**Hand-over note: visit to a daylight research group at a school of architecture**

They need a motorised heliodon: a lamp that takes the sun's place above a level table with a building model on it. The group measures shading and sun penetration, and its students use the same stand in class. It buys for itself and its partner schools, 30 stands a year.

What they asked for:
- Latitude 0 to 90 degrees, any date between the solstices (±23.5 degrees), and solar time 06:00 to 18:00. Each is set under power by itself, and students must see which motion is which.
- Sunrise to sunset in under a minute. Sun direction within 1 degree.
- Models up to 20 kg, standing loose. A 500 mm model must be lit whole. For a single window they also want a narrow, nearly parallel beam.
- At most 2300 mm long and 2100 mm high. It rolls through double doors with 1400 mm clear width, moved by two people, so 160 kg at most.
- People stand beside it. No moving part may push harder than 120 N, measured 0.7 m from its axis. Someone leaning on it mustn't break a drive. It keeps its position without power, and a stop button cuts motion and lamp.
- 220 V, 50 Hz through an IEC C14 inlet, 150 W in total. No mains on moving parts.
- Dry rooms up to 30 °C, a few hours a day in term.

Cost price: 8,000 euros, with any tooling written off in the first year.

Our shop is that of a normal builder of laboratory equipment: machining, sheet metal, welding, joinery, printing and electrical assembly. Regular suppliers do castings, mouldings, extrusions, tube bending, gears, springs, circuit boards and coating.

**Design reasoning**

## What the sun asks of the stand

Three angles define the sun: latitude, hour and date. 06:00 to 18:00 is ±90° of hour angle. Four loads matter: a 20 kg model at the table's rim, the lamp's weight in every attitude, a person leaning on the frame, and a hand in its way.

## Three visible motions

| Choice | Option | Outcome |
|---|---|---|
| Layout | Lamp arch on a turntable | Two motors, but it shows altitude and azimuth; each hour step moves both |
| | One fixed lamp per month | Dates come in steps |
| | **Tilting hoops, a ring turning in them, a lamp on an arc** | One axis per sun angle |
| Ring guide | Slewing bearing, 1.8 m bore | A special that the cost aim rules out |
| | **Rolled tubes between spool rollers** | Chosen |
| Hour drive | Toothed ring | About 3.4 m of curved teeth for the hour range |
| | **Sprung friction wheel** | Yields to a hand; a home sensor corrects slip |
| Latitude drive | Spur gears and brake | The brake draws current whenever it is released |
| | **Worm** | Holds unpowered |

## A ring that passes under the table

All axes cross 1060 mm above the floor. The lens stands 700 mm from that point, the time ring's tubes at radius 930 and the hoops at 1002. The hoops sweep √(1002² + 100²) + 12.5 = 1020 mm, so they pass 40 mm above the floor and reach 2080 mm.

Their lower half swings forward. Above the front rail it comes down to 1060 − √(1020² − 360²) = 106 mm. A flat base on the castors would have its rails at 135 to 175 mm, in the way. So only the end rails sit on the castors, and the long rails drop to 35 to 75 mm.

The table can't stand on a central column. Two posts rise behind the hoops, and braces carry the cabinet and the table forward. With 20 kg at the front rim, the tipping moment is 200 N × 0.45 m = 90 N m. The stand's weight holds against it with about 1275 N × 0.225 m = 287 N m.

## Torque on the three axes

The lamp, carriage and arc rail weigh about 3 kg: 3 × 9.81 × 0.8 = 24 N m. That is half of what the friction wheel can hold. A 2.35 kg counterweight opposite gives back 21 N m.

| Axis | Needs, before friction | Has |
|---|---|---|
| Latitude | 3 left over + 5 for the lamp at 23.5° + 2 for the hour drive = 10 N m | 1.8 × 72 × 0.4 = 52; rated 50 N m |
| Hour | about 3 N m | 1.8 × 27 × 0.9 = 44; rated 43 N m; slips near 50 |
| Date | 1.5 kg × 9.81 × 0.8 = 12 N m | motor 0.6 × 58 × 0.9 = 31 N m; its clutch slips near 0.4 × 58 × 0.9 = 21 N m |

The controller limits latitude to 50 N m. A greased clutch between worm wheel and trunnion slips near 95 N m, about 95 N at the hoops, when someone leans on them. The wheel's teeth then carry 95 / 0.072 = 1.3 kN. With the separating force and half the ring set's weight, the drive-side bearing sees about 1.6 kN, against a static rating near 4 kN. Self-aligning bearings accept the error of a welded frame. The left one is fixed and the right one floats.

## Keeping the beam on the model

With the arc rail on its side, the lamp twists it with about 1.9 N m over 360 mm. A 6 mm web with its flanges gives 0.35°. A 3 mm web would give 1.3°, beyond the target by itself. Four vee rollers grip the lower flange, two of them on eccentric bushes that take out play. The lamp's barrel slides 40 mm between the wide patch and the narrow beam.

## Thirty a year, without tools

| Pieces | Material | Process and what it asks |
|---|---|---|
| Base, arms, pedestal | S235 tube, 2 mm wall | Sawn, arms rolled, welded, powder coated; sleeves where bolts would crush a tube |
| Frame plates | S235 | Laser-cut |
| Cabinet, drive cover | DC01, mostly 1.5 mm | Laser-cut, folded |
| Hoops, time ring | 304 tube, 25 and 20 mm | Rolled, TIG welded, polished; roller slots allow ±1 mm for the rolled shape |
| Trunnions, clutch hubs, worm | C45 | Turned |
| Worm wheel | Phosphor bronze | Turned, hobbed |
| Guide rollers, housings, lamp | 6061-T6 | Turned |
| Worm pillows, carriage, rack | 6061-T6 | Milled or routed |
| Arc rail | 5052-H32 | Web laser-cut, flanges rolled, TIG welded |
| Track rollers, pinion | Brass | Turned; pinion hobbed |
| Table | 12 mm plywood | Routed, painted |

Bought: gear motors, bearings, castors, coupling, disc springs, drive wheel, lens, bulb, 24 V supply, switches and sensors.

## Power to a turning lamp

Mains goes from the drive box along the frame to the cabinet. Only low voltage goes onto the rings. A coiled cord reaches the time ring, runs inside its rear tube, and a silicone-covered coil continues to the lamp. In-line connectors let each coil be changed by itself.

## Assembly and service

Weld the frames, hoops, ring and rail. Bolt the side frames to the base and fit the worm unit. Lay the time ring into the hoops and slide its rollers in. Lower the set between the heads and push the trunnions through from outside. Add bearings, clutch and cover, hang the arc rail, then fit pedestal, cabinet, table and cables. The control panel covers a window for greasing the worm and setting the switches. The barrel comes off to reach the bulb.

## Check against the brief

- **Latitude and date:** met, 0 to 90° and ±23.5°.
- **Hours:** met, ±105° or 05:00 to 19:00. The stops keep the arc rail off the rear rail. North of about 31° the first and last midsummer hours are lost.
- **Separate, visible motions:** met, one jog switch and one axis each.
- **Day sweep:** met, 180 / 5 = 36 s, or 42 s over the full 210°.
- **1 degree:** missed in the wide patch, where rays lean more than 1° from about 13 mm off its middle and atan(292 / 700) = 23° at its rim. Question to the buyer: may measuring keep to the narrow beam? That is to be tested with several bulbs: worm backlash gives 0.2°, rail twist 0.35°, and a filament 0.5 mm off the axis of the f 75 lens atan(0.5 / 75) = 0.4°. That sum of 0.95° leaves out the table's sag, atan(3.5 / 600) = 0.3°, and creep of the hour wheel, so 1° isn't shown there either. The hour must be read on the ring itself and the errors summed anew.
- **Light:** missed for a square or 500 mm high model, as the patch is estimated at 630 mm. It spans 500 mm, but not the 500 × √2 = 707 mm over a square model's corners, and at low sun it ends 1060 + 315 − 980 = 395 mm above the table. Unless the buyer's models are smaller, the lens must throw it wider. The nearly parallel beam leaves a lens opening of only 47 mm.
- **20 kg model:** stable; levelness to be tested, as the table may sag about 3.5 mm.
- **Length:** missed. It is 2340 mm over the stop button, 2302 mm over the panel. The stop button and switches must move to the cover's front end and the cover become shallower, with its wiring laid out anew.
- **Height and doors:** met, 2080 mm at the worst tilt, 2075 mm parked, 1200 mm wide.
- **Mass:** estimated at 130 to 138 kg, to be weighed.
- **Push:** to be tested. With a limit of 67 N m it would come to (67 + 10) / 0.7 = 110 N when the imbalance helps the latitude motor, and a worm drive only a tenth more efficient than assumed would use up the margin. The limit of 50 N m makes it (50 + 10) / 0.7 = 86 N. Nearer the trunnions it is higher, and safety there is missed: guards must cover the gaps, and have to be shaped round the hour bracket, its cable loop and the transit clamp. Hour comes to (50 + 3) / 0.7 = 76 N, date to (21 + 12) / 0.7 = 47 N.
- **Leaning:** to be tested. All three drives can slip, but not at the latitude stops: there 100 N at the hoops puts up to 100 / 0.058 = 1.7 kN on a pin, whose strength has to be worked out. With a fixed pinion, 100 N on the lamp would put 100 × 0.75 / 58 = 1.3 N m on the date motor. So a disc spring presses the greased pinion onto the flange of its hub. It slips near 250 N × 0.12 × (8.5 + 5.1) mm = 0.4 N m, between the lamp's 12 / 58 = 0.2 N m and the motor's 0.6; friction of 0.08 to 0.16 would give 0.27 to 0.54. No encoder sees a clutch slip, so latitude or date is then run to a limit switch, and the controller counts anew from there.
- **Holding without power:** latitude and hour are held by worms. Date relies on gear friction, to be tested.
- **Stop button:** met, it cuts motors and lamp.
- **150 W:** to be tested. All axes running would miss it: 109 W for lamp and leads, 36 W for motors at the supply's 25.9 V and 2.5 W for logic make 147.5 W before supply losses. So the controller moves one axis at a time while the lamp burns, which slows setting up. That draws (109 + 15.5 + 2.5) / 0.87 = 146 W from the mains; the supply's 87% is assumed, so this must be measured. At the hour bridge's limit of 0.8 A it would be (109 + 21 + 2.5) / 0.87 = 152 W, a miss, so that limit must come down to 0.6 A.
- **C14 inlet, no mains on moving parts:** met.
- **Rooms up to 30 °C, hours of use:** to be tested with the lamp on.
- **Cost:** not costed; quotes and shop hours must be set against the 8,000 euros before release. Rolled tube, the friction drive and untooled pieces serve it.

Two weak spots remain. The fanless lamp may reach 120 to 150 °C outside, so safety to the touch is missed. A ventilated guard must keep hands off it, yet let the barrel slide its 40 mm and the wide patch's light out. Its shape has to be worked out, and its own heat has to be tested. The model that follows lacks this guard, those at the trunnions, the wider patch, and the shallower cover with the stop button and switches at its front end. They hold up its release. The lower cord is drawn round a pedestal brace near the hour stops; it needs a guide there, which isn't in the model yet.

design.py (build123d, millimetres) builds the pieces and their assembly, and ends with product, the parts list, where each made piece names the folder of its shop programs. Its other words: bodies: what moves as one, the first standing still; joins: how the copies of a body hold; joints: a tree, each at 0 in the pose drawn; stops: copies that meet at the end of a range; loops: pins that close a linkage; couples: gears, screws, belts and cables; followers: pushed along until they touch; springs: their two ends; cables: drawn only; order: each copy with the way it comes from, and how far; show: about six seconds of the product at work; along: threaded on before the wire is fixed; carries: the load of its use; yearly: how many are made in a year; spec: the ratings, loads, sizes and flows of such a product; drives: what moves each axis; tools: tool points with their payload. Part 1 of 5:

FILE: design.py
"""Motorised three-axis ring heliodon: a lamp that takes the sun's place above a level model table."""

from functools import cache
from math import acos, asin, atan2, cos, degrees, hypot, pi, radians, sin, sqrt, tan

from build123d import *
from build123d.topology import SkipClean


AXIS_Z = 1060  # the three axes cross here
LATITUDE_RANGE, HOUR_RANGE, DATE_RANGE = 90, 105, 23.5  # the hour stops keep the arc rail off the rear rail at every latitude

# Stock
TUBE_WALL, TUBE_CORNER = 2, 3
BASE_TUBE, POST_TUBE, TIE_TUBE, TRAY_TUBE, ARM_TUBE = (40, 40), (40, 30), (40, 20), (40, 25), (60, 20)
LUG_T, CAP_T, SHEET_T = 5, 2, 1.5  # frame plates, tube caps, casings
DOOR_T, END_T = 2, 2  # the door and the ends of the drive cover, stiff enough to be tumbled
VENT_D = 4  # lets hot air out of closed tubes
CLEAR = {2: 2.4, 3: 3.4, 4: 4.5, 5: 5.5, 6: 6.6, 8: 9}  # clearance holes
SLEEVE, SLEEVE_WALL, SLEEVE_PLAY = {6: 10, 8: 12}, 1.5, 0.1  # brazed into a tube where a bolt would crush it
PITCH = {2: 0.4, 3: 0.5, 4: 0.7, 5: 0.8, 6: 1, 8: 1.25}  # coarse threads
SLEEVE_HOLE = {bolt: d + SLEEVE_PLAY for bolt, d in SLEEVE.items()}
SINK = {4: 9, 5: 11.2}  # countersinks for ISO 10642 heads
CLINCH_HOLE, CLINCH_BODY = {4: 5.4, 6: 8.7}, {4: (7.9, 2), 6: (11, 4)}  # self-clinching nuts
GLAND_HOLE = 16.2  # M16 cable gland
SEAT_PRESS, STUB_PRESS = 0.01, 0.005  # K7 seats and k6 shafts of the bearings, and the k5 of the roller stubs, on the diameter
CLIP_REACH, CLIP_W, CLIP_T, CLIP_BEND, CLIP_LINER, CLIP_LEGS = 11.5, 12, 0.8, 1.5, 1.5, 1.8  # rubber-lined P-clip, M5
CORD_D, LOOP_D = 6, 5  # ring cord, hour cable
CONNECTOR, CONNECTOR_WAIST, CONNECTOR_REACH, CONNECTOR_CLIP_Y = (16, 56), 13, 15, -6  # mated pairs in the ring cord, clipped to the counterweight and under a dog tie
CENTRE_HOLE = 3  # depth of a 60 degree centre
EDGE = 0.5  # broken edges and lead-ins
SHEET_EDGE = 0.3  # chamfer on the cut edges of sheet and plate that a hand meets
FLANK = radians(20)  # pressure angle of all teeth

# Base
BASE_L, BASE_W = 1470, 800
LOW_Z, END_Z = 55, 155  # middles of the low rails and of the raised end rails
HALF = BASE_TUBE[0] / 2
END_X, RAIL_Y = BASE_L / 2 - HALF, BASE_W / 2 - HALF
CROSS_X, MIDDLE_Y = 405, 145
CASTOR_Y, CASTOR_PLATE, CASTOR_HOLES, CASTOR_PAD = 255, (92, 64), (72, 48), (96, 68, 8)
CASTOR_H, CASTOR_WHEEL, CASTOR_TREAD, CASTOR_TRAIL = END_Z - HALF - CASTOR_PAD[2], 100, 30, 30
CASTOR_YAW = (100, 100, 235, 330)

# Side frames
ARM_R, ARM_Y = 1090, 170
ARM_OUT, ARM_GAP = ARM_R + ARM_TUBE[0] / 2, ARM_Y - ARM_TUBE[1] / 2
ARM_SWEEP = 67.5  # as rolled, before the foot is trimmed
DRAIN_D, DRAIN_ANGLE = 4.5, 64  # drain and vent also hold an arm while its foot is trimmed
ARM_END_X = CROSS_X + HALF + LUG_T
HEAD_H, HEAD_T, HEAD_OUT = 230, 6, 1084
FOOT_Y, FOOT_H, FOOT_BOLT_Y, FOOT_BOLT_PITCH = (95, 184), (-32, 42), 108, 19
SADDLE_Y, SADDLE_BOLT_Y, SADDLE_BOLT_PITCH = (105, 184), 125, 20
SADDLE_Z = END_Z + HALF + LUG_T
SADDLE_H = AXIS_Z - sqrt(ARM_OUT**2 - END_X**2) - SADDLE_Z
SADDLE_SLOPE = degrees(asin(END_X / ARM_OUT))
TIE_Z = 508
TIE_X = sqrt(ARM_R**2 - (AXIS_Z - TIE_Z) ** 2)

# Pedestal and rear rail
CABINET_W, CABINET_D, CABINET_H, CABINET_Y, CABINET_Z = 600, 410, 300, -15, 640
POST_X, POST_Y = (CABINET_W - POST_TUBE[0]) / 2, ARM_GAP + POST_TUBE[1] / 2
POST_FOOT, POST_TOP = LOW_Z + HALF + LUG_T, CABINET_Z - TRAY_TUBE[1]
POST_FOOT_W, GUSSET = 50, (170, 195)
BRACE_Y = CABINET_Y - CABINET_D / 2 + POST_TUBE[1] / sqrt(2)  # where its axis meets the tray
BRACE_RUN = ARM_GAP - BRACE_Y  # it falls at 45 degrees
TRAY_L, TRAY_W, TRAY_BOLT_X = CABINET_W - TRAY_TUBE[0], CABINET_D - TRAY_TUBE[0], 240
REAR_Z, REAR_L, REAR_SLOPE = 565, 2000, 26
REAR_Y = ARM_GAP - POST_TUBE[1] / 2
REAR_BOLT_X = sqrt(ARM_R**2 - (AXIS_Z - REAR_Z) ** 2)

# Cabinet, measured from the middle of its underside
FRONT = -CABINET_D / 2
JAMB, SILL_H, SILL_D = 20, 30, 40
HEM_R, HEM_L = SHEET_T / 2, 8  # the jambs are hemmed inward, so that a hand in the opening meets no cut edge
OPENING_W, OPENING_H = CABINET_W - 2 * JAMB, CABINET_H - 2 * SILL_H
DOOR_W, DOOR_D, DOOR_HEEL, DOOR_OPEN, DOOR_FURTHER, DOOR_GAP = 276, 20, 12, 100, 11.5, 2
PIVOT_X, PIVOT_Y = OPENING_W / 2 - DOOR_GAP - DOOR_HEEL, FRONT + DOOR_D / 2
PIVOT_WASHER, PIVOT_HOLE, DOOR_EYE, DOOR_PLAY = 1.6, 5.2, 6.3, 1
DOOR_H = OPENING_H - 2 * PIVOT_WASHER - DOOR_PLAY
FIXED_W, FIXED_H, FIXED_D = OPENING_W / 2 - 1, OPENING_H - 0.2, DOOR_D - DOOR_PLAY
LOCK_X, LOCK_HOLE, LOCK_FLATS, LOCK_CAM = -230, 19.2, 16.2, 45  # cam lock 19 x 20, from the pivot
STOP_SLEEVE = (8, 10)
DOOR_STOP = (60, FRONT + DOOR_D + STOP_SLEEVE[0] / 2)
BEARER_BOLTS, ROOF_BAR = (540, 290), (30, 8)  # two tapped bars under the roof lead the table's load into the side walls
SUPPLY_AT, SUPPLY_HOLES = (-170, 10), (50, 150)
BOARD_AT, BOARD, BOARD_HOLES, BOARD_T, STANDOFF_H = (130, 40), (130, 90), (120, 80), 1.6, 10
FLOOR_GLANDS = ((-40, 100), (-160, 135), (-125, 135), (-90, 135))  # ring cord, mains, motor cables, console cables
SOCKETS = {"supply": (-48, 37), "lamp": (-35, 37), "date motor": (-13, 37), "hour motor": (15, 37), "latitude motor": (41, 37), "stop": (-36, -37), "console": (20, -37)}  # on the board
EARTH_AT, FLOOR_SLOTS, FLOOR_SLOT = (-235, 145), (-50, -60), (80, 4)

# Table
TABLE_D, TABLE_T, TABLE_Z, WORK_D = 1200, 12, 980, 1000
TABLE_Y = -75  # the noon beam of a middle latitude meets the table here
TABLE_ROUND, GRID_PITCH, GRID_LINES, LINE_W, LINE_DEPTH = 3, 100, (-3, -2, -1, 1, 2, 3), 3, 0.6
BEARER_TUBE, BEARER_L, BEARER_BEVEL, BEARER_ACCESS, BEARER_SHIM = (40, 25), 860, 45, 16, (9, 28, 3)  # the shims are chosen to level the table
BEARER_SCREWS, BEARER_SINK, PILOT = (-390, -190, 310, 390), 7, (2.8, 10)  # beyond the cabinet

# Hoop frame and time ring; heights in a block are measured from the ring centre
HOOP_R, HOOP_D, HOOP_Y, RING_R, RING_D, RING_Y, ROUND_WALL = 1002, 25, 100, 930, 20, 45, 1.5
TIE_L, TIE_T, BLOCK_L, BLOCK_T, BLOCK_OUT = 100, 3, 170, 4, 1000
CHANNEL_W, CHANNEL_T, CHANNEL_EDGE = 134, 3, 943
CHANNEL_OUT, CHANNEL_BOLTS = BLOCK_OUT - BLOCK_T, (144, 84)
ROLLER_R, ROLLER_ANGLE, ROLLER_D, ROLLER_WAIST, ROLLER_L, WAIST_ROUND = 962, 3, 56, 20, 124, 3
ROLLER_X, ROLLER_Z = ROLLER_R * sin(radians(ROLLER_ANGLE)), ROLLER_R * cos(radians(ROLLER_ANGLE))
CONE_APEX = RING_Y - (ROLLER_R - RING_R - RING_D / sqrt(2))  # 45 degree cones that touch both tubes
STUB_D, STUB_T, STUB_PCD, STUB_COLLAR = 29, 5, 20, (11, 1)
ROLLER_SETTING = 1  # slots let each roller be set in or out to the ring as rolled
ROLLER_BEARING, WORM_BEARING, MAIN_BEARING = (8, 22, 7), (15, 32, 9), (25, 52, 18)  # 608, 6002, self-aligning 2205
MAIN_RACE = 21.5  # radius of the sphere that the inner ring swivels in
RECESS_D, RECESS_Y = 32, CHANNEL_W / 2 - CHANNEL_T - STUB_T - STUB_COLLAR[1]
RING_TIE_IN = 928
COUNTERWEIGHT, WEIGHT_CLIP = (200, 60, 25), (70, 4)
CORD_HOLE, GROMMET_L, CORD_IN, CORD_OUT = 12, 18, 192, 8  # the cord runs inside the rear tube between these angles
TAG_STEP, TAG_ANGLE, TAG_T = 7.5, 1.5, 0.2

# Ends and home of the hour axis: three dogs on the time ring pass a pin and two sensors in the left block
SENSOR_X, SENSOR_Y, SENSOR_D, SENSOR_L, SENSOR_TIP = -72, 25, 12, 70, 940.5  # the home sensor stands in front, the limit sensor behind
RING_STOP_Y, RING_STOP_D, RING_STOP_TIP = 8, 12, 932
DOG_T, DOG_STEM, DOG_WING, DOG_Y = 10, 12, 30, (3, 18, 32)  # the wing trips the sensor 0.2 degrees before the stem meets the pin
DOG_TOP, STOP_FLANKS = RING_TIE_IN + TIE_T + DOG_T, [s * RING_STOP_D / 2 - SENSOR_X for s in (-1, 1)]
MORNING_DOG = HOUR_RANGE - 90 - degrees(asin(STOP_FLANKS[0] / hypot(DOG_TOP, DOG_STEM / 2)) - atan2(DOG_STEM / 2, DOG_TOP))
EVENING_DOG = -HOUR_RANGE - 90 - degrees(atan2(STOP_FLANKS[1], RING_STOP_TIP + EDGE) + asin(DOG_STEM / 2 / hypot(STOP_FLANKS[1], RING_STOP_TIP + EDGE)))

# Trunnions
FLANGE_D, FLANGE_T, FLANGE_PCD, SPIGOT, SPIGOT_PLAY, SHANK_D = 56, 10, 42, (20, 3.5), 0.2, 30  # the play lets spigot and dowel go in together
IDLE_SEAT, IDLE_END, DRIVE_SEAT = 1083, 1106, 1076
DOWEL_AT, DOWEL, DOWEL_SLIP = (0, FLANGE_PCD / 2), (6, FLANGE_T + BLOCK_T), 6.05  # pressed into the drive trunnion, it slips into the hoops and clocks them
HOUSING_D, HOUSING_H, HOUSING_PCD, HOUSING_PILOT, HOUSING_BOSS, HOUSING_EYE = 80, 24, 68, 57, (52, 5), 36
CARRIER_D, CARRIER_IN, CARRIER_FLANGE, CARRIER_BOSS, CARRIER_PCD, CARRIER_EYE = 76, 26, (100, 8), (64, 15), 88, 42  # the drive-side housing
SHIELD_D, SHIELD_T, SHIELD_PCD = 104, 3, 90  # behind the idle bearing; its four screws stand round the housing
SHAFT_GROOVE, BORE_GROOVE = (23.9, 1.3), (55, 2.15)  # DIN 471 25 and DIN 472 52
KEY, KEY_DEPTH, KEY_HUB, KEY_SLOT = (25, 8, 7), 4, 3.3, 8.04  # DIN 6885 A 8 x 7, D10 in the hub

# Latitude drive: X up, Y to the rear, Z outward from the left head plate; all under the cover
MODULE, TEETH, WORM_D, WORM_L, BACKLASH = 2, 72, 26, 40, 0.25
LEAD_ANGLE = degrees(asin(MODULE / WORM_D))
WHEEL_MODULE = MODULE / cos(radians(LEAD_ANGLE))  # in the plane of the wheel
WORM_Y, WORM_Z = -(WHEEL_MODULE * TEETH + WORM_D) / 2, 36
WHEEL_W, WHEEL_BORE = 16, 40
WHEEL_IN, WHEEL_OUT = WORM_Z - WHEEL_W / 2, WORM_Z + WHEEL_W / 2
# Slip clutch: a disc spring presses the greased wheel onto the land of a keyed hub with 10.5 kN, so it slips at about 95 N m
CLUTCH_FLANGE, CLUTCH_LAND, CLUTCH_PLAY, DISC_SPRING, DISC_SPRING_H = (136, 10), (100, 0.5), 0.06, (41, 80, 3), 3.6  # DIN 2093 B 80, 5.3 high when free
HUB_IN, HUB_OUT = WHEEL_IN - CLUTCH_FLANGE[1], WHEEL_OUT + DISC_SPRING_H
SPACER_D, SPACER_Z = 33, DRIVE_SEAT + MAIN_BEARING[2] - HEAD_OUT
DRIVE_END, KEY_Z, WASHER = HEAD_OUT + HUB_OUT - 0.6, 32, (48, 8)
WORM_NECK, WORM_SPAN, WORM_TAIL, COUPLING, COUPLING_HUB = 19, 39, 56.5, (20, 22), 7.3
WORM_END = WORM_SPAN + WORM_BEARING[2] + 1
WORM_CHAMFER = (WORM_D - WORM_NECK) / 2 + MODULE  # 45 degrees from crest to neck, so that the thread runs out blunt
PILLOW, PILLOW_EYE, PILLOW_SCREWS = (40, 50, 20), 26, (28, 6.5)
BASE_T, BASE_BEND, BASE_X, BASE_Y, BASE_RELIEF, MOTOR_SEAT = 6, 8, 62, (-140, -58), 66, 79
BASE_FLANGE_Y, BASE_FLANGE_H = (-108, -40), 60
BASE_BOLTS_AT, BASE_BOLTS = -106, (22, 46)
STOP_R, STOP_PIN, STOP_START, STOP_PIN_TOP = 58, (10, 24), 45, WHEEL_IN - 1  # one pin of the hub presses the limit switches, the opposite one meets the stop bolts
STOP_LUG, STOP_BOLT_Z, STOP_BOLT_OUT, LATITUDE_OVERRUN = (16, 16, 8), 9, 6, 0.3  # the bolts are set to end the travel so far past the range
COVER_D, COVER_CHAMFER, COVER_SCREWS, COVER_LUG = 96, (25, 35), (206, 260), (20, 30, 6)
COVER_GLANDS, LOOP_GLAND, LAMP_SWITCH_AT = ((-125, 70), (-90, 70), (-55, 70)), (20, 40), (-130, 55)  # Y and Z: underside, top, top
INLET_AT, INLET_CUT = (-72, 66), (47.5, 27.5)  # IEC 60320 C14 with switch and fuse
HEAD_EARTH, COVER_EARTH = (85, -85), (10, 66)
SHELF, CLAMP_HOLES, PLUNGER_X, PLUNGER_D, PLUNGER_SLOT = (58, 50), (26, 36), 130, 8, (12, 8.4)
CLAMP_CRANK, CLAMP_SWING = 19, 64

# Control panel: on the outer face of the drive cover, beyond the reach of the rings, over a window that the drive is serviced through
PANEL_X, PANEL, PANEL_SCREWS, PANEL_WINDOW = -17, (310, 186), (296, 172), (280, 156)
JOG_AT, JOG_PITCH, JOG_HOLE, STOP_AT, STOP_HOLE = (-20, -35), 50, 12.2, (112, 30), 22.3
DISPLAY_AT, DISPLAY_BOARD, DISPLAY_HOLES, DISPLAY_FRAME, DISPLAY_SPACER = (-20, 30), (80, 36, 1.6), (75, 31), (71.3, 24.3, 7.6), 5  # LCD 1602

# Gear motor of the latitude and hour axes, 58 x 40
MOTOR_BOX, MOTOR_END, MOTOR_HOLES, MOTOR_BOSS, MOTOR_SHAFT, MOTOR_FLAT, MOTOR_OUT = (58, 40, 33), 18, (48, 30), 13, 8, 7, 15
MOTOR_CAN, MOTOR_ENCODER = (31.5, 52), 10
MOTOR_MID = MOTOR_END - MOTOR_BOX[0] / 2

# Hour drive: X up the ring, Z outward, from the wheel's axis; behind its black plate
DRIVE_ANGLE, DRIVE_ROOT, DRIVE_D, DRIVE_W = 10, 28, 75, 20
DRIVE_SQUEEZE = 0.7  # the spring sinks the tyre so far onto the tube
DRIVE_R = RING_R + DRIVE_ROOT + RING_D / sqrt(2) - DRIVE_SQUEEZE
SWING_Y, SWING_Z, SWING_X, SWING_LIP, SWING_PIVOT, SWING_LIFT = (-44, 34), (-26, 22), (-72, 30), 18, (-62, -14), 3
BRACKET_X, BRACKET_FOOT_W, BRACKET_EAR, BRACKET_KNEE, BRACKET_TONGUE, SIDE_PLAY = (45, 88), 104, (26, 9), 146, 52, 0.5
PIN_D, PIN_HEAD, PIN_GROOVE = 8, (12, 2), (6, 0.75)  # DIN 6799 6
SPRING_AT, SPRING_D, SPRING_WIRE, SPRING_COILS, SPRING_FREE = (-12, -28), 18, 2, 12, 88  # 87 N as fitted, 70 N at the wheel
TONGUE_CLIP = (14, 1.5)
TILT = radians(DRIVE_ANGLE)
PIN_X = (DRIVE_R + SWING_PIVOT[1]) * sin(TILT) + SWING_PIVOT[0] * cos(TILT)
PIN_Z = (DRIVE_R + SWING_PIVOT[1]) * cos(TILT) - SWING_PIVOT[0] * sin(TILT)
TONGUE_Z = (BLOCK_OUT + CHANNEL_T) * cos(TILT) + BRACKET_KNEE * sin(TILT) - CHANNEL_T - DRIVE_R
SPRING_L = TONGUE_Z - SWING_Z[0] - CHANNEL_T
GUIDE = (12, round(SPRING_L - (SPRING_AT[0] - SWING_PIVOT[0] + 5) * tan(radians(SWING_LIFT)), 1))  # its tip is the stop of the arm
PIN_Y = (SWING_Y[0] - SIDE_PLAY - CHANNEL_T, SWING_Y[1] + SIDE_PLAY + CHANNEL_T)
PIN_GRIP = 2 * CHANNEL_T + 2 * SIDE_PLAY + 0.3

# Arc rail; heights are measured from the ring centre
RAIL_IN, RAIL_OUT, RAIL_ANGLE, RAIL_T, WEB_T = 850, 905, 28, 3, 6  # the web takes the twist from the lamp and from a hand on it
TRACK_W, CROWN_W, CROWN_START, CROWN_SCREWS = 56, 28, 2.2, (13.5, 23)
CHEEK, CHEEK_BOLTS = (20, 60, 20), 20
CHEEK_Z = RING_TIE_IN - CHEEK[2] / 2
SEAT_HOLES = (WEB_T + CHEEK[0], 44)
RACK_MODULE, RACK_TEETH, PINION_TEETH, RACK_W, RACK_X, RACK_ANGLE, RACK_PLAY = 1.5, 1160, 20, 6, 20, 25, 0.15
RACK_R, RACK_SCREWS, RACK_ROOT = RACK_MODULE * RACK_TEETH / 2, (-24, -16, -8, 0, 8, 16, 24), 0.75
RACK_GAPS = 161
RACK_ROOT_R = RACK_R - ((pi * RACK_MODULE / 2 + RACK_PLAY) / 2 - RACK_ROOT / cos(FLANK)) / tan(FLANK)  # centre of the round root
PINION_Z, PINION_W, PINION_HUB, PINION_SET = RACK_R + RACK_MODULE * PINION_TEETH / 2, 8, (16, 27), 20
# Slip clutch: a disc spring presses the greased pinion onto the flange of its hub with 250 N, so it slips at about 0.4 N m
PINION_BORE, PINION_FLANGE, PINION_LAND, PINION_SOCKET = 10, (22, 3), (12, 0.5), 14
PINION_SPRING, PINION_SPRING_H, PINION_WASHER = (10.2, 20, 0.5), 0.7, (4.3, 12, 1)  # DIN 2093 C 20, 1.15 high when free
POINTER_ANGLE, POINTER_FOOT, POINTER_H, POINTER_W, POINTER_SCREWS = 7.2, (28, 20), 85, (18, 3), 16
RAIL_SWITCH_R = 876

# V3 microswitch with a roller lever
SWITCH_BODY, SWITCH_HOLES, SWITCH_PLUNGER = (27.8, 15.9, 10.3), ((-11.1, 5.15), (11.1, -5.15)), (6.3, 10.75)
SWITCH_HINGE, SWITCH_LEVER, SWITCH_ROLLER, SWITCH_TILT, SWITCH_SWING = (-11.5, 8.2), (25, 3.6), 4.8, 6.89, 6.8
SWITCH_TAB, SWITCH_COMMON, SWITCH_CONTACTS = (8, 0.5, 4.8), -9, (4.5, -1.5)
SWITCH_SETTING, SWITCH_WASHER = 5.5, (3.2, 9, 0.8)  # wide holes let each switch be set to its stop
LATITUDE_PRESS, DATE_PRESS = 4.1, 4.5  # degrees of the lever at the end of the range; it trips at 4, and the stop is met before it is home
SWITCH_SLANT = 60  # a latitude switch is turned so far into the pin's way

# Carriage and lamp
CARRIAGE, CARRIAGE_CORNER, TRACK_ROLLER, TRACK_VEE, TRACK_Y, TRACK_PIN = (86, 90, 10), 4, (18, 9.8), (12, 1), 34, (6, 10)  # the 90 degree vee's root: diameter, width
TRACK_X = (TRACK_W + TRACK_VEE[0] + RAIL_T - TRACK_VEE[1]) / 2 - SHEET_EDGE + 0.02  # each vee bears on both chamfers of the track's edge
ECCENTRIC_D, ECCENTRIC_THROW, ECCENTRIC_HEAD = 9, 0.5, (11, 3)  # two bushes set the left rollers to the track
ECCENTRICS = [(-TRACK_X, s * (TRACK_Y - ECCENTRIC_THROW)) for s in (-1, 1)]
CARRIAGE_TOP = sqrt((RAIL_IN + RAIL_T / 2) ** 2 - TRACK_Y**2) - TRACK_PIN[1] / 2
RAIL_STOP_D, RAIL_STOP_X, DATE_OVERRUN = 10, -12, 0.9  # the carriage meets a screw's head so far past its range
RAIL_STOP_ANGLE = DATE_RANGE + degrees(asin(((CARRIAGE[1] + RAIL_STOP_D) / 2 + DATE_OVERRUN) / CARRIAGE_TOP))
MOUNT_T, MOUNT_W, MOUNT_Z, MOUNT_EAR, MOUNT_SCREWS = 2, 52, (790, 908), (43, 16), 28
HEAT_BREAK = (4.3, 10, 3)  # mica washers keep the lamp's heat out of the motor and the cord
DATE_MOTOR, DATE_HOLES, DATE_BOSS, DATE_SHAFT, DATE_OUT = (48, 42), 28, 12, 6, 18
TERMINAL_Z, CLIP_Z = 822, 798
LAMP_D, LAMP_H, FLUTES, FLUTE, LAMP_PCD = 62, 30, 16, (6, 26), 42
NECK_D, NECK_Z, LAMP_SPIGOT, LAMP_END = 44, 39, 36, 110  # down from the carriage
LAMP_FLOOR, LAMP_BORE, SOCKET_SCREWS, SOCKET_Z, LAMP_VENT = 12, 28, 20, 67, (5, 20)  # a GY6.35 capsule's filament, 30 from its pins' ends, stands at the mirror's centre
FINGER_Z, FINGER_W = 97, 20  # two windows in the spigot, to grip the bulb
FILAMENT_Z, MIRROR_R, MIRROR_D, MIRROR_Z, MIRROR_EYE = 101, 16, 30, 84, 14
MIRROR_TOP, MIRROR_GROOVE = round(FILAMENT_Z - sqrt(MIRROR_R**2 - (MIRROR_D / 2 - 1) ** 2), 2), (31.4, 1.3)  # DIN 472 30
BARREL_D, BARREL_TAPER, BARREL_GUIDE, BARREL_BORE, BARREL_STEP, BARREL_END, KNOB_Z = 58, (48, 100), 86, 47, 116, 126, 54
FOCUS, FOCUS_SLOT, KEEPER_Z = 40, 5, 44  # pushed in, the barrel lights the 600 grid; drawn out, it gives a parallel beam
FOCUS_RUN = FOCUS - (FOCUS_SLOT - 4) / 2
LENS_D, LENS_EDGE, LENS_R, LENS_Z = 50, 2.5, 39.2, 124  # f 75
BEZEL_D, BEZEL_THREAD, BEZEL_END = 60, 55, 136  # M55 x 1
BEZEL_LIP = LENS_Z + LENS_EDGE + sqrt(LENS_R**2 - (BARREL_BORE / 2) ** 2) - sqrt(LENS_R**2 - (LENS_D / 2) ** 2)

ON = (Align.CENTER, Align.CENTER, Align.MIN)
UNDER = (Align.CENTER, Align.CENTER, Align.MAX)
SIDES = (-1, 1)
EAST, WEST, REAR, FORE, UP, DOWN = (1, 0, 0), (-1, 0, 0), (0, 1, 0), (0, -1, 0), (0, 0, 1), (0, 0, -1)


# ---------------------------------------------------------------- shared sketches and features


def at(origin, z=UP, x=None):
    """A place whose Z points along z."""
    return Location(Plane(origin, x_dir=x, z_dir=z))


def polar(radius, angle):
    return radius * cos(radians(angle)), radius * sin(radians(angle))


def corners(size):
    return [(i * size[0] / 2, j * size[1] / 2) for i in SIDES for j in SIDES]


def bolt_circle(diameter, start=45):
    return [polar(diameter / 2, start + 90 * k) for k in range(4)]


def box_section(size):
    with BuildSketch() as section:
        RectangleRounded(*size, TUBE_CORNER)
        RectangleRounded(size[0] - 2 * TUBE_WALL, size[1] - 2 * TUBE_WALL, TUBE_CORNER - TUBE_WALL, mode=Mode.SUBTRACT)
    return section.sketch


def sawn_tube(size, length, start=(0, 0), end=(0, 0)):
    """Box tube along X, about the origin; start and end are the mitre and bevel of its cuts."""
    with BuildPart() as tube:
        extrude(Plane.YZ * box_section(size), amount=length / 2 + sum(size), both=True)
        for side, (mitre, bevel) in zip(SIDES, (start, end)):
            cut = Plane((side * length / 2, 0, 0), z_dir=(1, -tan(radians(mitre)), -tan(radians(bevel))))
            split(bisect_by=cut, keep=Keep.TOP if side < 0 else Keep.BOTTOM)
    return tube.part


def folded(outside, thickness, radius=None):
    """Section of folded sheet; its outer face runs through the points and turns left at each."""
    radius, points = radius or thickness, [Vector(p) for p in outside]
    lefts = [Vector(0, 0, 1).cross(b - a).normalized() for a, b in zip(points, points[1:])]
    inside = [p + (m + n) * (thickness / (1 + m.dot(n))) for p, m, n in zip(points, lefts[:1] + lefts, lefts + lefts[-1:])]
    with BuildSketch() as section:
        with BuildLine():
            FilletPolyline(*points, radius=radius + thickness)
            FilletPolyline(*inside, radius=radius)
            Line(points[0], inside[0])
            Line(points[-1], inside[-1])
        make_face()
    return section.sketch


def turned(*profile):
    """Half section through (radius, z) points, to be revolved about Z."""
    with BuildSketch(Plane.XZ) as section:
        with BuildLine():
            Polyline(*profile, close=True)
        make_face()
    return section.sketch


def sector(inner, outer, first, last):
    """Part of an annulus, between two angles measured from +Y toward +X."""
    with BuildSketch() as band:
        with BuildLine():
            arcs = [CenterArc((0, 0), r, 90 - last, last - first) for r in (inner, outer)]
            Line(arcs[0] @ 0, arcs[1] @ 0)
            Line(arcs[0] @ 1, arcs[1] @ 1)
        make_face()
    return band.sketch


def gear(module, teeth, backlash):
    """Involute outline of 20 degrees, with a tooth on +X."""
    pitch = module * teeth / 2
    base, root, tip = pitch * cos(FLANK), pitch - 1.25 * module, pitch + module
    involute = lambda r: tan(acos(min(base / r, 1))) - acos(min(base / r, 1))
    half = lambda r: degrees((pi * module / 2 - backlash) / (2 * pitch) + involute(pitch) - involute(r))
    low = max(base, root)
    with BuildSketch() as outline:
        with BuildLine():
            for a in (360 * k / teeth for k in range(teeth)):
                for side in SIDES:
                    ThreePointArc(*[polar(r, a + side * half(r)) for r in (low, pitch, tip)])
                    if low > root:
                        Line(polar(root, a + side * half(low)), polar(low, a + side * half(low)))
                CenterArc((0, 0), tip, a - half(tip), 2 * half(tip))
                CenterArc((0, 0), root, a + half(low), 360 / teeth - 2 * half(low))
        make_face()
    return outline.sketch


# ---------------------------------------------------------------- base


def make_long_rail():
    with BuildPart() as rail:
        add(sawn_tube(BASE_TUBE, 2 * END_X, (0, 45), (0, -45)))
    return rail.part


def make_rear_long_rail():
    with BuildPart() as rail:
        add(make_long_rail())
        with GridLocations(2 * POST_X, 0, 2, 1):
            Hole(SLEEVE_HOLE[8] / 2)
    return rail.part


def make_end_rail():
    with BuildPart() as rail:
        add(sawn_tube(BASE_TUBE, 2 * RAIL_Y, (0, -45), (0, 45)))
        with GridLocations(2 * SADDLE_BOLT_Y, SADDLE_BOLT_PITCH, 2, 2):
            Hole(SLEEVE_HOLE[6] / 2)
    return rail.part


def make_right_stub():
    with BuildPart() as stub:
        add(sawn_tube(BASE_TUBE, END_Z - LOW_Z, (0, -45), (45, 0)))
    return stub.part


def make_left_stub():
    with BuildPart() as stub:
        add(mirror(make_right_stub(), Plane.XZ, mode=Mode.PRIVATE))
    return stub.part


def make_cross_member():
    with BuildPart() as member:
        add(sawn_tube(BASE_TUBE, 2 * (RAIL_Y - HALF)))
        with GridLocations(2 * FOOT_BOLT_Y, FOOT_BOLT_PITCH, 2, 2):
            Hole(SLEEVE_HOLE[8] / 2)
    return member.part


def make_middle_rail():
    with BuildPart() as rail:
        add(sawn_tube(BASE_TUBE, 2 * (CROSS_X - HALF)))
        with GridLocations(2 * POST_X, 0, 2, 1):
            Hole(SLEEVE_HOLE[8] / 2)
    return rail.part


def sleeve(bolt, length):
    with BuildPart() as tube:
        Cylinder(SLEEVE[bolt] / 2, length, align=UNDER)
        Hole(SLEEVE[bolt] / 2 - SLEEVE_WALL)
    return tube.part


def make_base_sleeve():
    return sleeve(8, BASE_TUBE[1])


def make_saddle_sleeve():
    return sleeve(6, BASE_TUBE[1])


def make_arm_sleeve():
    return sleeve(8, ARM_TUBE[1])


def make_rail_sleeve():
    return sleeve(8, POST_TUBE[1])


def make_tray_sleeve():
    return sleeve(6, TRAY_TUBE[1])


def make_castor_pad():
    with BuildPart() as pad:
        with BuildSketch():
            RectangleRounded(*CASTOR_PAD[:2], 6)
        extrude(amount=CASTOR_PAD[2])
        with Locations(*corners(CASTOR_HOLES)):
            Hole(8 / 2)  # M8
    return pad.part


# ---------------------------------------------------------------- side frames


def rolled_arm():
    """Box tube rolled about the origin in the XY plane, its foot trimmed upright."""
    with BuildPart() as arm:
        section = Plane.XZ * Pos(ARM_R, 0) * box_section(ARM_TUBE)
        revolve(section, axis=Axis((0, 0, 0), DOWN), revolution_arc=ARM_SWEEP)
        extrude(section, amount=HEAD_H / 2 - CAP_T, dir=REAR)
        split(bisect_by=Plane.YZ.offset(ARM_END_X), keep=Keep.TOP)
        with Locations(polar(ARM_R, -DRAIN_ANGLE)):
            Hole(DRAIN_D / 2)
    return arm.part


def make_front_arm():
    with BuildPart() as arm:
        add(rolled_arm())
        with Locations((REAR_BOLT_X, REAR_Z - AXIS_Z)):
            Hole(VENT_D / 2)
    return arm.part


def make_rear_arm():
    with BuildPart() as arm:
        add(rolled_arm())
        with Locations((REAR_BOLT_X, REAR_Z - AXIS_Z)):
            Hole(SLEEVE_HOLE[8] / 2)
    return arm.part


def make_arm_cap():
    with BuildPart() as cap:
        with BuildSketch():
            RectangleRounded(*ARM_TUBE, TUBE_CORNER)
        extrude(amount=CAP_T)
    return cap.part


def make_arm_tie():
    with BuildPart() as tie:
        add(sawn_tube(TIE_TUBE, 2 * ARM_GAP))
        with Locations(at((0, -TIE_TUBE[0] / 2 + TUBE_WALL / 2, 0), FORE)):
            Cylinder(VENT_D / 2, 2 * TUBE_WALL, mode=Mode.SUBTRACT)
    return tie.part


def make_arm_foot():
    with BuildPart() as foot:
        with BuildSketch():
            with Locations((sum(FOOT_Y) / 2, sum(FOOT_H) / 2)):
                RectangleRounded(FOOT_Y[1] - FOOT_Y[0], FOOT_H[1] - FOOT_H[0], 3)
        extrude(amount=LUG_T / 2, both=True)
        with Locations(*[(FOOT_BOLT_Y, s * FOOT_BOLT_PITCH / 2) for s in SIDES]):
            Hole(CLEAR[8] / 2)
    return foot.part


def make_saddle():
    with BuildPart() as saddle:
        add(sawn_tube(TIE_TUBE, SADDLE_H, end=(SADDLE_SLOPE, 0)))
    return saddle.part


def make_saddle_plate():
    with BuildPart() as plate:
        with BuildSketch():
            with Locations((sum(SADDLE_Y) / 2, 0)):
                RectangleRounded(SADDLE_Y[1] - SADDLE_Y[0], BASE_TUBE[0], 3)
        extrude(amount=LUG_T)
        with Locations(*[(SADDLE_BOLT_Y, s * SADDLE_BOLT_PITCH / 2) for s in SIDES]):
            Hole(CLEAR[6] / 2)
        with Locations((ARM_Y, 0)):
            Hole(VENT_D / 2 + 1)
    return plate.part


def make_idle_head_plate():
    with BuildPart() as plate:
        Box(HEAD_H, 2 * ARM_GAP, HEAD_T, align=UNDER)
        Hole(HOUSING_PILOT / 2 + 0.15)
        with Locations(*bolt_circle(HOUSING_PCD, 0)):
            Hole(5 / 2)  # M5
        with Locations(*bolt_circle(SHIELD_PCD, 0)):
            Hole(CLEAR[3] / 2)
    return plate.part


def switch_roller(pressed):
    """The middle of a limit switch's roller, with the lever pressed by that angle."""
    return (Pos(*SWITCH_HINGE) * Rot(0, 0, SWITCH_TILT - pressed) * Pos(*SWITCH_LEVER)).position


def switch_place(angle, side):
    """A limit switch on the head plate, whose roller the stop pin has run into at that angle."""
    roller, half = switch_roller(LATITUDE_PRESS), SWITCH_BODY[2] / 2
    pin, reach = Rot(0, 0, angle + 90) * Pos(0, -STOP_R), (STOP_PIN[0] + SWITCH_ROLLER) / 2 + roller.Y
    return pin * Rot(0, 0, side * SWITCH_SLANT) * Pos(0, -reach, half) * Rot(0, 90 - 90 * side, 0) * Pos(-roller.X, 0, -half)


def stop_face(angle, side):
    """The face of a stop bolt's head, looking at the stop pin that has come to that angle."""
    return Rot(0, 0, angle + side * LATITUDE_OVERRUN) * at((STOP_R, side * STOP_PIN[0] / 2, STOP_BOLT_Z), (0, -side, 0), (-side, 0, 0))


def switch_holes(places):
    return [tuple((place * Pos(*hole)).position)[:2] for place in places for hole in SWITCH_HOLES]


LATITUDE_SWITCHES = [switch_place(STOP_START, -1), switch_place(STOP_START + LATITUDE_RANGE, 1)]
STOP_FACES = [stop_face(STOP_START + 180, -1), stop_face(STOP_START + 180 + LATITUDE_RANGE, 1)]
WORM_BOLTS = [(x, BASE_BOLTS_AT + y) for x, y in corners(BASE_BOLTS)]


def make_drive_head_plate():
    with BuildPart() as plate:
        Box(HEAD_H, 2 * ARM_GAP, HEAD_T, align=UNDER)
        Hole(CARRIER_D / 2 + 0.15)
        with Locations(*bolt_circle(CARRIER_PCD, 0)):
            Hole(5 / 2)  # M5
        with Locations(*WORM_BOLTS):
            Hole(CLEAR[8] / 2 - 1)  # leaves room to set the mesh
        with Locations(*corners(COVER_SCREWS)):
            Hole(CLEAR[6] / 2)
        with Locations(*switch_holes(LATITUDE_SWITCHES)):
            Hole(SWITCH_SETTING / 2)
    return plate.part


def make_stop_lug():
    with BuildPart() as lug:
        with Locations((0, STOP_BOLT_Z - STOP_LUG[1] / 2)):
            Box(*STOP_LUG, align=UNDER)
        Hole(6 / 2)  # M6
    return lug.part


def make_clamp_shelf():
    with BuildPart() as shelf:
        Box(*SHELF, HEAD_T, align=UNDER)
        with Locations(*corners(CLAMP_HOLES)):
            Hole(4 / 2)  # M4
    return shelf.part


# ---------------------------------------------------------------- pedestal and rear rail


def make_post():
    with BuildPart() as post:
        add(sawn_tube(POST_TUBE, POST_TOP - POST_FOOT))
        with Locations((REAR_Z - (POST_TOP + POST_FOOT) / 2, 0)):
            Hole(SLEEVE_HOLE[8] / 2)
    return post.part


def make_post_foot():
    with BuildPart() as foot:
        with BuildSketch():
            with Locations((0, (MIDDLE_Y + RAIL_Y) / 2)):
                RectangleRounded(POST_FOOT_W, RAIL_Y - MIDDLE_Y + 2 * HALF, 3)
        extrude(amount=LUG_T)
        with Locations((0, MIDDLE_Y), (0, RAIL_Y)):
            Hole(CLEAR[8] / 2)
    return foot.part


def make_gusset():
    with BuildPart() as gusset:
        with BuildSketch():
            Polygon((0, 0), (GUSSET[0], 0), (GUSSET[0], LUG_T), (LUG_T, GUSSET[1]), (0, GUSSET[1]), align=None)
        extrude(amount=LUG_T / 2, both=True)
    return gusset.part


def make_brace():
    with BuildPart() as brace:
        add(sawn_tube(POST_TUBE, BRACE_RUN * sqrt(2), (0, 45), (0, -45)))
        with Locations((0, 0, -POST_TUBE[1] / 2 + TUBE_WALL / 2)):
            Cylinder(VENT_D / 2, 2 * TUBE_WALL, mode=Mode.SUBTRACT)
    return brace.part


def make_tray_rail():
    with BuildPart() as rail:
        add(sawn_tube(TRAY_TUBE, TRAY_L, (-45, 0), (45, 0)))
        with GridLocations(2 * TRAY_BOLT_X, 0, 2, 1):
            Hole(SLEEVE_HOLE[6] / 2)
    return rail.part


def make_tray_side():
    with BuildPart() as side:
        add(sawn_tube(TRAY_TUBE, TRAY_W, (-45, 0), (45, 0)))
    return side.part


def make_rear_rail():
    with BuildPart() as rail:
        add(sawn_tube(POST_TUBE, REAR_L, (-REAR_SLOPE, 0), (REAR_SLOPE, 0)))
        with Locations(*[(s * x, 0) for s in SIDES for x in (POST_X, REAR_BOLT_X)]):
            Hole(SLEEVE_HOLE[8] / 2)
    return rail.part


def make_rail_cap():
    with BuildPart() as cap:
        with BuildSketch():
            RectangleRounded(POST_TUBE[1], POST_TUBE[0] / cos(radians(REAR_SLOPE)), TUBE_CORNER)
        extrude(amount=CAP_T)
    return cap.part


# ---------------------------------------------------------------- cabinet and table


def make_cabinet_shell():
    x, y, nose = CABINET_W / 2, CABINET_D / 2, HEM_R + SHEET_T
    hem = x - JAMB + nose
    with BuildPart() as shell:
        with BuildSketch(Plane.XY.offset(SHEET_T)):
            with Locations((hem, nose - y)):
                add(sector(HEM_R, nose, -180, 0))
                with Locations((0, HEM_R)):
                    Rectangle(HEM_L, SHEET_T, align=(Align.MIN, Align.MIN))
            mirror(about=Plane.YZ)
            add(folded([(hem, -y), (x, -y), (x, y), (-x, y), (-x, -y), (-hem, -y)], SHEET_T))
        extrude(amount=CABINET_H - 2 * SHEET_T, dir=UP)
    return shell.part


def cabinet_deck():
    """Floor or roof: a plate that covers the shell's cut rim, its front edge folded between two reliefs into the sill of the opening."""
    start, half = FRONT + 4 * SHEET_T, OPENING_W / 2 - EDGE
    with BuildPart() as deck:
        with BuildSketch():
            RectangleRounded(CABINET_W, CABINET_D, 2 * SHEET_T)
            with Locations((0, start)):
                Rectangle(2 * (half + SHEET_T), start - FRONT, align=(Align.CENTER, Align.MAX), mode=Mode.SUBTRACT)
        extrude(amount=SHEET_T)
        sill = folded([(FRONT + SILL_D, SILL_H), (FRONT, SILL_H), (FRONT, 0), (start, 0)], SHEET_T)
        extrude(Plane.YZ * sill, amount=half, both=True)
    return deck.part


def make_cabinet_floor():
    with BuildPart() as floor:
        add(cabinet_deck())
        with BuildSketch():
            with GridLocations(2 * TRAY_BOLT_X, TRAY_W, 2, 2):
                Circle(CLINCH_HOLE[6] / 2)
            with Locations(*[(SUPPLY_AT[0] + x, SUPPLY_AT[1] + y) for x, y in corners(SUPPLY_HOLES)], EARTH_AT):
                Circle(CLEAR[4] / 2)
            with Locations(*[(BOARD_AT[0] + x, BOARD_AT[1] + y) for x, y in corners(BOARD_HOLES)]):
                Circle(CLEAR[3] / 2)
            with Locations(*FLOOR_GLANDS):
                Circle(GLAND_HOLE / 2)
            with Locations(FLOOR_SLOTS):
                with GridLocations(0, 3 * FLOOR_SLOT[1], 1, 8):
                    SlotOverall(*FLOOR_SLOT)
        extrude(amount=SHEET_T, mode=Mode.SUBTRACT)
        with BuildSketch(Plane.XY.offset(SILL_H)):
            with Locations((PIVOT_X, PIVOT_Y)):
                Circle(PIVOT_HOLE / 2)
            with Locations(DOOR_STOP):
                Circle(CLINCH_HOLE[4] / 2)
        extrude(amount=-SHEET_T, mode=Mode.SUBTRACT)
    return floor.part


def make_cabinet_roof():
    with BuildPart() as roof:
        add(cabinet_deck())
        with BuildSketch():
            with Locations(*corners(BEARER_BOLTS)):
                Circle(CLEAR[8] / 2 + EDGE)
            with GridLocations(1.5 * FLOOR_SLOT[0], 3 * FLOOR_SLOT[1], 2, 8):
                SlotOverall(*FLOOR_SLOT)
        extrude(amount=SHEET_T, mode=Mode.SUBTRACT)
        with BuildSketch(Plane.XY.offset(SILL_H)):
            with Locations((-PIVOT_X, PIVOT_Y)):
                Circle(PIVOT_HOLE / 2)
        extrude(amount=-SHEET_T, mode=Mode.SUBTRACT)
    return roof.part


def make_roof_bar():
    with BuildPart() as bar:
        Box(CABINET_W - 2 * SHEET_T, *ROOF_BAR, align=ON)
        with GridLocations(BEARER_BOLTS[0], 0, 2, 1):
            Hole(8 / 2)  # M8
    return bar.part


def pan(width, height, depth, thickness):
    """A panel whose face lies on z = 0, with all four edges folded up."""
    with BuildPart() as panel:
        for plane, across, along in ((Plane.XZ, width, height), (Plane.YZ, height, width)):
            section = folded([(-across / 2, depth), (-across / 2, 0), (across / 2, 0), (across / 2, depth)], thickness)
            extrude(plane * section, amount=along / 2 - 2.5 * thickness, both=True)
    return panel.part


def make_fixed_panel():
    with BuildPart() as panel:
        add(pan(FIXED_W, FIXED_H, FIXED_D, SHEET_T))
    return panel.part


def make_door():
    pivot = DOOR_W / 2 - DOOR_HEEL
    with BuildPart() as door:
        add(pan(DOOR_W, DOOR_H, DOOR_D, DOOR_T))
        with Locations(at((pivot, 0, DOOR_D / 2), REAR)):
            Hole(DOOR_EYE / 2)
        with BuildSketch():
            with Locations((pivot + LOCK_X, 0)):
                Circle(LOCK_HOLE / 2)
                Rectangle(LOCK_HOLE, LOCK_FLATS, mode=Mode.INTERSECT)
        extrude(amount=DOOR_T, mode=Mode.SUBTRACT)
    return door.part


def make_controller_board():
    with BuildPart() as board:
        Box(*BOARD, BOARD_T, align=ON)
        with Locations(*corners(BOARD_HOLES)):
            Hole(3.2 / 2)
    return board.part


TABLE_SCREWS = [(s * BEARER_BOLTS[0] / 2, y) for s in SIDES for y in BEARER_SCREWS]


def make_table():
    reach = 2 * GRID_PITCH * max(GRID_LINES)
    with BuildPart() as table:
        Cylinder(TABLE_D / 2, TABLE_T, align=UNDER)
        fillet(table.edges().group_by(Axis.Z)[-1], TABLE_ROUND)
        with BuildSketch():  # the rim of the work face, and the grid that shadows are read by
            Circle((WORK_D + LINE_W) / 2)
            Circle((WORK_D - LINE_W) / 2, mode=Mode.SUBTRACT)
            with Locations(*[Rot(0, 0, a) * Pos(0, k * GRID_PITCH) for a in (0, 90) for k in GRID_LINES]):
                SlotCenterToCenter(reach, LINE_W)
        extrude(amount=-LINE_DEPTH, mode=Mode.SUBTRACT)
        with Locations(*[(x, y, -TABLE_T) for x, y in TABLE_SCREWS]):
            Cylinder(PILOT[0] / 2, PILOT[1], align=ON, mode=Mode.SUBTRACT)
    return table.part


def make_table_bearer():
    """It is bolted down through its lower wall, and then the table is screwed on from below."""
    top = BEARER_TUBE[1] / 2
    with BuildPart() as bearer:
        add(sawn_tube(BEARER_TUBE, BEARER_L, (0, -BEARER_BEVEL), (0, BEARER_BEVEL)))
        with Locations(*[(CABINET_Y - TABLE_Y + s * BEARER_BOLTS[1] / 2, 0, top) for s in SIDES]):
            CounterBoreHole(CLEAR[8] / 2, BEARER_ACCESS / 2, 2 * TUBE_WALL)
        with Locations(*[at((y, 0, -top), DOWN) for y in BEARER_SCREWS]):
            CounterSinkHole(CLEAR[4] / 2, BEARER_SINK / 2, counter_sink_angle=90)
    return bearer.part


# ---------------------------------------------------------------- hoop frame and time ring


def rolled_ring(radius, diameter, sweep):
    with BuildPart() as ring:
        with BuildSketch():
            with Locations(Pos(radius, 0) * Rot(0, 0, 180)):
                Circle(diameter / 2)
                Circle(diameter / 2 - ROUND_WALL, mode=Mode.SUBTRACT)
        revolve(axis=Axis.Y, revolution_arc=sweep)
    return ring.part


def make_half_hoop():
    """A whole hoop is longer than a bar, so two halves are butt-welded and polished over."""
    with BuildPart() as hoop:
        add(rolled_ring(HOOP_R, HOOP_D, 180))
    return hoop.part


def make_front_ring_tube():
    """One length of tube, rolled through two half turns and butt-welded."""
    with BuildPart() as tube, SkipClean():
        add([Rot(0, a, 0) * rolled_ring(RING_R, RING_D, 180) for a in (0, 180)], clean=False)
    return tube.part


CORD_PORTS = [Rot(0, a, 0) * at((0, 0, RING_R - (RING_D - ROUND_WALL) / 2), (s, 0, -1), (1, 0, s)) for s, a in zip(SIDES, (CORD_IN, CORD_OUT))]


def make_rear_ring_tube():
    """Like the front tube, with one cord port drilled in each half turn."""
    half_turns = []
    for a in (0, 180):
        with BuildPart() as half_turn:
            add(Rot(0, a, 0) * rolled_ring(RING_R, RING_D, 180))
            with Locations(*CORD_PORTS):
                Cylinder(CORD_HOLE / 2, GROMMET_L, mode=Mode.SUBTRACT)
        half_turns.append(half_turn.part)
    with BuildPart() as tube, SkipClean():
        add(half_turns, clean=False)
    return tube.part


def make_hoop_tie():
    with BuildPart() as tie:
        Box(TIE_L, 2 * HOOP_Y - HOOP_D, TIE_T, align=UNDER)
    return tie.part


def make_block_plate():
    with BuildPart() as plate:
        Box(BLOCK_L, 2 * HOOP_Y - HOOP_D, BLOCK_T, align=UNDER)
        with Locations(*corners(CHANNEL_BOLTS)):
            Hole(CLEAR[6] / 2)
    return plate.part

def make_trunnion_plate():
    with BuildPart() as plate:
        add(make_block_plate())
        Hole(SPIGOT[0] / 2)
        with Locations(*bolt_circle(FLANGE_PCD)):
            Hole(CLEAR[6] / 2)
    return plate.part


def make_sensor_plate():
    """The trunnion plate of the drive side."""
    with BuildPart() as plate:
        add(make_trunnion_plate())
        with Locations(DOWEL_AT):
            Hole(DOWEL_SLIP / 2)
        with Locations((SENSOR_X, RING_STOP_Y)):
            Hole(CLEAR[6] / 2)
        with Locations(*[(SENSOR_X, s * SENSOR_Y) for s in SIDES]):
            Hole(SENSOR_D / 2)  # M12 x 1
    return plate.part


def make_channel():
    y, depth = CHANNEL_W / 2, CHANNEL_OUT - CHANNEL_EDGE
    with BuildPart() as channel:
        extrude(Plane.YZ * folded([(y, -depth), (y, 0), (-y, 0), (-y, -depth)], CHANNEL_T), amount=BLOCK_L / 2, both=True)
        with Locations(*corners(CHANNEL_BOLTS), *bolt_circle(FLANGE_PCD)):
            Hole(CLINCH_HOLE[6] / 2)
        with Locations((SENSOR_X, RING_STOP_Y)):
            Hole(CLEAR[6] / 2)
        with Locations(*[(SENSOR_X, s * SENSOR_Y) for s in SIDES]):
            Hole(SENSOR_D / 2 + EDGE)
        with BuildSketch(Plane.XZ):
            with Locations(*[(s * ROLLER_X + x, ROLLER_Z - CHANNEL_OUT + z) for s in SIDES for x, z in bolt_circle(STUB_PCD, 0)]):
                SlotCenterToCenter(2 * ROLLER_SETTING, CLEAR[4], rotation=90)
        extrude(amount=y, both=True, mode=Mode.SUBTRACT)
    return channel.part


def make_guide_roller():
    r, waist, end, seat = ROLLER_D / 2, ROLLER_WAIST / 2, ROLLER_L / 2, (ROLLER_BEARING[1] - SEAT_PRESS) / 2
    floor, relief = RECESS_Y - ROLLER_BEARING[2], ROLLER_BEARING[1] / 2 - 3
    with BuildPart() as roller:
        revolve(turned((0, 0), (waist, 0), (waist, CONE_APEX + waist), (r, CONE_APEX + r), (r, end - EDGE), (r - EDGE, end), (RECESS_D / 2, end), (RECESS_D / 2, RECESS_Y),
                       (seat + EDGE, RECESS_Y), (seat, RECESS_Y - EDGE), (seat, floor), (relief, floor), (relief, floor - 1), (0, floor - 1)), axis=Axis.Z)
        fillet([e for e in roller.edges().filter_by(GeomType.CIRCLE) if abs(e.arc_center.Z - CONE_APEX - waist) < 0.01], WAIST_ROUND)
        mirror(about=Plane.XY)
        with Locations((0, 0, 1 - floor)):
            Cone(CENTRE_HOLE * tan(radians(30)), 0, CENTRE_HOLE, align=ON, mode=Mode.SUBTRACT)
    return roller.part


def make_roller_stub():
    pin, collar = (ROLLER_BEARING[0] + STUB_PRESS) / 2, STUB_T + STUB_COLLAR[1]
    end = collar + ROLLER_BEARING[2]
    with BuildPart() as stub:
        revolve(turned((0, 0), (STUB_D / 2 - 1, 0), (STUB_D / 2, 1), (STUB_D / 2, STUB_T), (STUB_COLLAR[0] / 2, STUB_T), (STUB_COLLAR[0] / 2, collar), (pin, collar), (pin, end - EDGE), (pin - EDGE, end),
              (0, end)), axis=Axis.Z)
        with Locations(*bolt_circle(STUB_PCD, 0)):
            Hole(4 / 2)  # M4
    return stub.part


def make_ring_tie():
    with BuildPart() as tie:
        Box(TIE_L, 2 * RING_Y - RING_D, TIE_T, align=ON)
    return tie.part


def make_ring_seat():
    with BuildPart() as seat:
        add(make_ring_tie())
        with Locations(*corners(SEAT_HOLES)):
            Hole(CLEAR[5] / 2)
    return seat.part


def make_dog_tie():
    with BuildPart() as tie:
        Box(DOG_WING, 2 * RING_Y - RING_D, TIE_T, align=ON)
        with Locations((0, CONNECTOR_CLIP_Y)):
            Hole(CLEAR[5] / 2)
    return tie.part


def make_hour_dog():
    foot, knee, end = DOG_Y
    with BuildPart() as dog:
        with BuildSketch():
            with Locations((0, foot)):
                Rectangle(DOG_STEM, end - foot, align=(Align.CENTER, Align.MIN))
            with Locations((0, knee)):
                Rectangle(DOG_WING, end - knee, align=(Align.CENTER, Align.MIN))
        extrude(amount=DOG_T)
    return dog.part


def make_ring_stop():
    with BuildPart() as pin:
        Cylinder(RING_STOP_D / 2, CHANNEL_OUT - CHANNEL_T - RING_STOP_TIP, align=UNDER)
        chamfer(pin.edges().group_by(Axis.Z)[0], EDGE)
        Hole(6 / 2, 16)  # M6
    return pin.part


def make_counterweight():
    with BuildPart() as weight:
        Box(*COUNTERWEIGHT, align=UNDER)
        with Locations(*corners(SEAT_HOLES)):
            Hole(5 / 2, 12)  # M5
        with Locations(at((*WEIGHT_CLIP, -COUNTERWEIGHT[2]), DOWN)):
            Hole(5 / 2, 12)  # M5
    return weight.part


# ---------------------------------------------------------------- latitude axis


def trunnion(seat, end):
    """Flanged shaft whose face lies on z = 0; seat and end are measured from the ring centre."""
    r, pilot, seat, end = (MAIN_BEARING[0] + SEAT_PRESS) / 2, (SPIGOT[0] - SPIGOT_PLAY) / 2, seat - BLOCK_OUT, end - BLOCK_OUT
    with BuildPart() as shaft:
        revolve(turned((0, -SPIGOT[1]), (pilot - EDGE, -SPIGOT[1]), (pilot, EDGE - SPIGOT[1]), (pilot, 0), (FLANGE_D / 2, 0), (FLANGE_D / 2, FLANGE_T), (SHANK_D / 2, FLANGE_T),
                       (SHANK_D / 2, seat), (r, seat), (r, end - 1), (r - 1, end), (0, end)), axis=Axis.Z)
        with Locations(*bolt_circle(FLANGE_PCD)):
            Hole(CLEAR[6] / 2)
    return shaft.part


def make_idle_trunnion():
    with BuildPart() as shaft:
        add(trunnion(IDLE_SEAT, IDLE_END))
        with BuildSketch(Plane.XY.offset(IDLE_SEAT + MAIN_BEARING[2] - BLOCK_OUT)):
            Circle(MAIN_BEARING[0] / 2 + 1)
            Circle(SHAFT_GROOVE[0] / 2, mode=Mode.SUBTRACT)
        extrude(amount=SHAFT_GROOVE[1], mode=Mode.SUBTRACT)
    return shaft.part


def make_drive_trunnion():
    with BuildPart() as shaft:
        add(trunnion(DRIVE_SEAT, DRIVE_END))
        with BuildSketch(Plane((MAIN_BEARING[0] / 2 - KEY_DEPTH, 0, HEAD_OUT + KEY_Z - BLOCK_OUT), x_dir=UP, z_dir=EAST)):
            SlotOverall(*KEY[:2])
        extrude(amount=KEY[2], mode=Mode.SUBTRACT)
        with Locations((0, 0, DRIVE_END - BLOCK_OUT)):
            Hole(8 / 2, 20)  # M8
        with Locations(DOWEL_AT):
            Hole(DOWEL[0] / 2)
    return shaft.part


def make_idle_housing():
    r, bore, pilot, boss = HOUSING_D / 2, MAIN_BEARING[1] / 2, HOUSING_PILOT / 2, HOUSING_BOSS[0] / 2
    foot, floor, top = 1 - HEAD_T, HOUSING_H - 3, HOUSING_H + HOUSING_BOSS[1]
    with BuildPart() as housing:
        revolve(turned((bore + EDGE, foot), (pilot - EDGE, foot), (pilot, foot + EDGE), (pilot, 0), (r, 0), (r, HOUSING_H - 1), (r - 1, HOUSING_H), (boss, HOUSING_H), (boss, top - 1), (boss - 1, top),
                       (HOUSING_EYE / 2, top), (HOUSING_EYE / 2, floor), (bore, floor), (bore, foot + EDGE)), axis=Axis.Z)
        with Locations(*bolt_circle(HOUSING_PCD, 0)):
            Hole(CLEAR[5] / 2)
    return housing.part


def make_bearing_shield():
    """One of two halves that close round the idle trunnion."""
    with BuildPart() as shield:
        with BuildSketch():
            Circle(SHIELD_D / 2)
            Circle(SHANK_D / 2 + 1, mode=Mode.SUBTRACT)
            with Locations(*bolt_circle(HOUSING_PCD)):  # room for the tips of the housing's screws
                Circle(CLEAR[6] / 2, mode=Mode.SUBTRACT)
            split(bisect_by=Plane.XZ.offset(-EDGE / 2), keep=Keep.BOTTOM)
        extrude(amount=SHIELD_T)
        with Locations(*bolt_circle(SHIELD_PCD)[:2]):
            Hole(3 / 2)  # M3
    return shield.part


def make_drive_housing():
    r, bore, (flange, face), (boss, top), floor = CARRIER_D / 2, MAIN_BEARING[1] / 2, CARRIER_FLANGE, CARRIER_BOSS, DRIVE_SEAT - HEAD_OUT
    with BuildPart() as housing:
        revolve(turned((CARRIER_EYE / 2, -CARRIER_IN), (r - 1, -CARRIER_IN), (r, 1 - CARRIER_IN), (r, 0), (flange / 2, 0), (flange / 2, face), (boss / 2, face), (boss / 2, top),
                       (bore + EDGE, top), (bore, top - EDGE), (bore, floor), (CARRIER_EYE / 2, floor)), axis=Axis.Z)
        with Locations((0, 0, SPACER_Z)):
            Cylinder(BORE_GROOVE[0] / 2, BORE_GROOVE[1], align=ON, mode=Mode.SUBTRACT)
        with Locations(*bolt_circle(CARRIER_PCD, 0)):
            Hole(CLEAR[5] / 2)
    return housing.part


def make_wheel_spacer():
    with BuildPart() as spacer:
        Cylinder(SPACER_D / 2, HUB_IN - SPACER_Z, align=ON)
        Hole(MAIN_BEARING[0] / 2 + 0.1)
    return spacer.part


def make_shaft_washer():
    with BuildPart() as washer:
        Cylinder(WASHER[0] / 2, WASHER[1], align=ON)
        Hole(CLEAR[8] / 2)
    return washer.part


STOP_PINS = [polar(STOP_R, STOP_START + a) for a in (0, 180)]
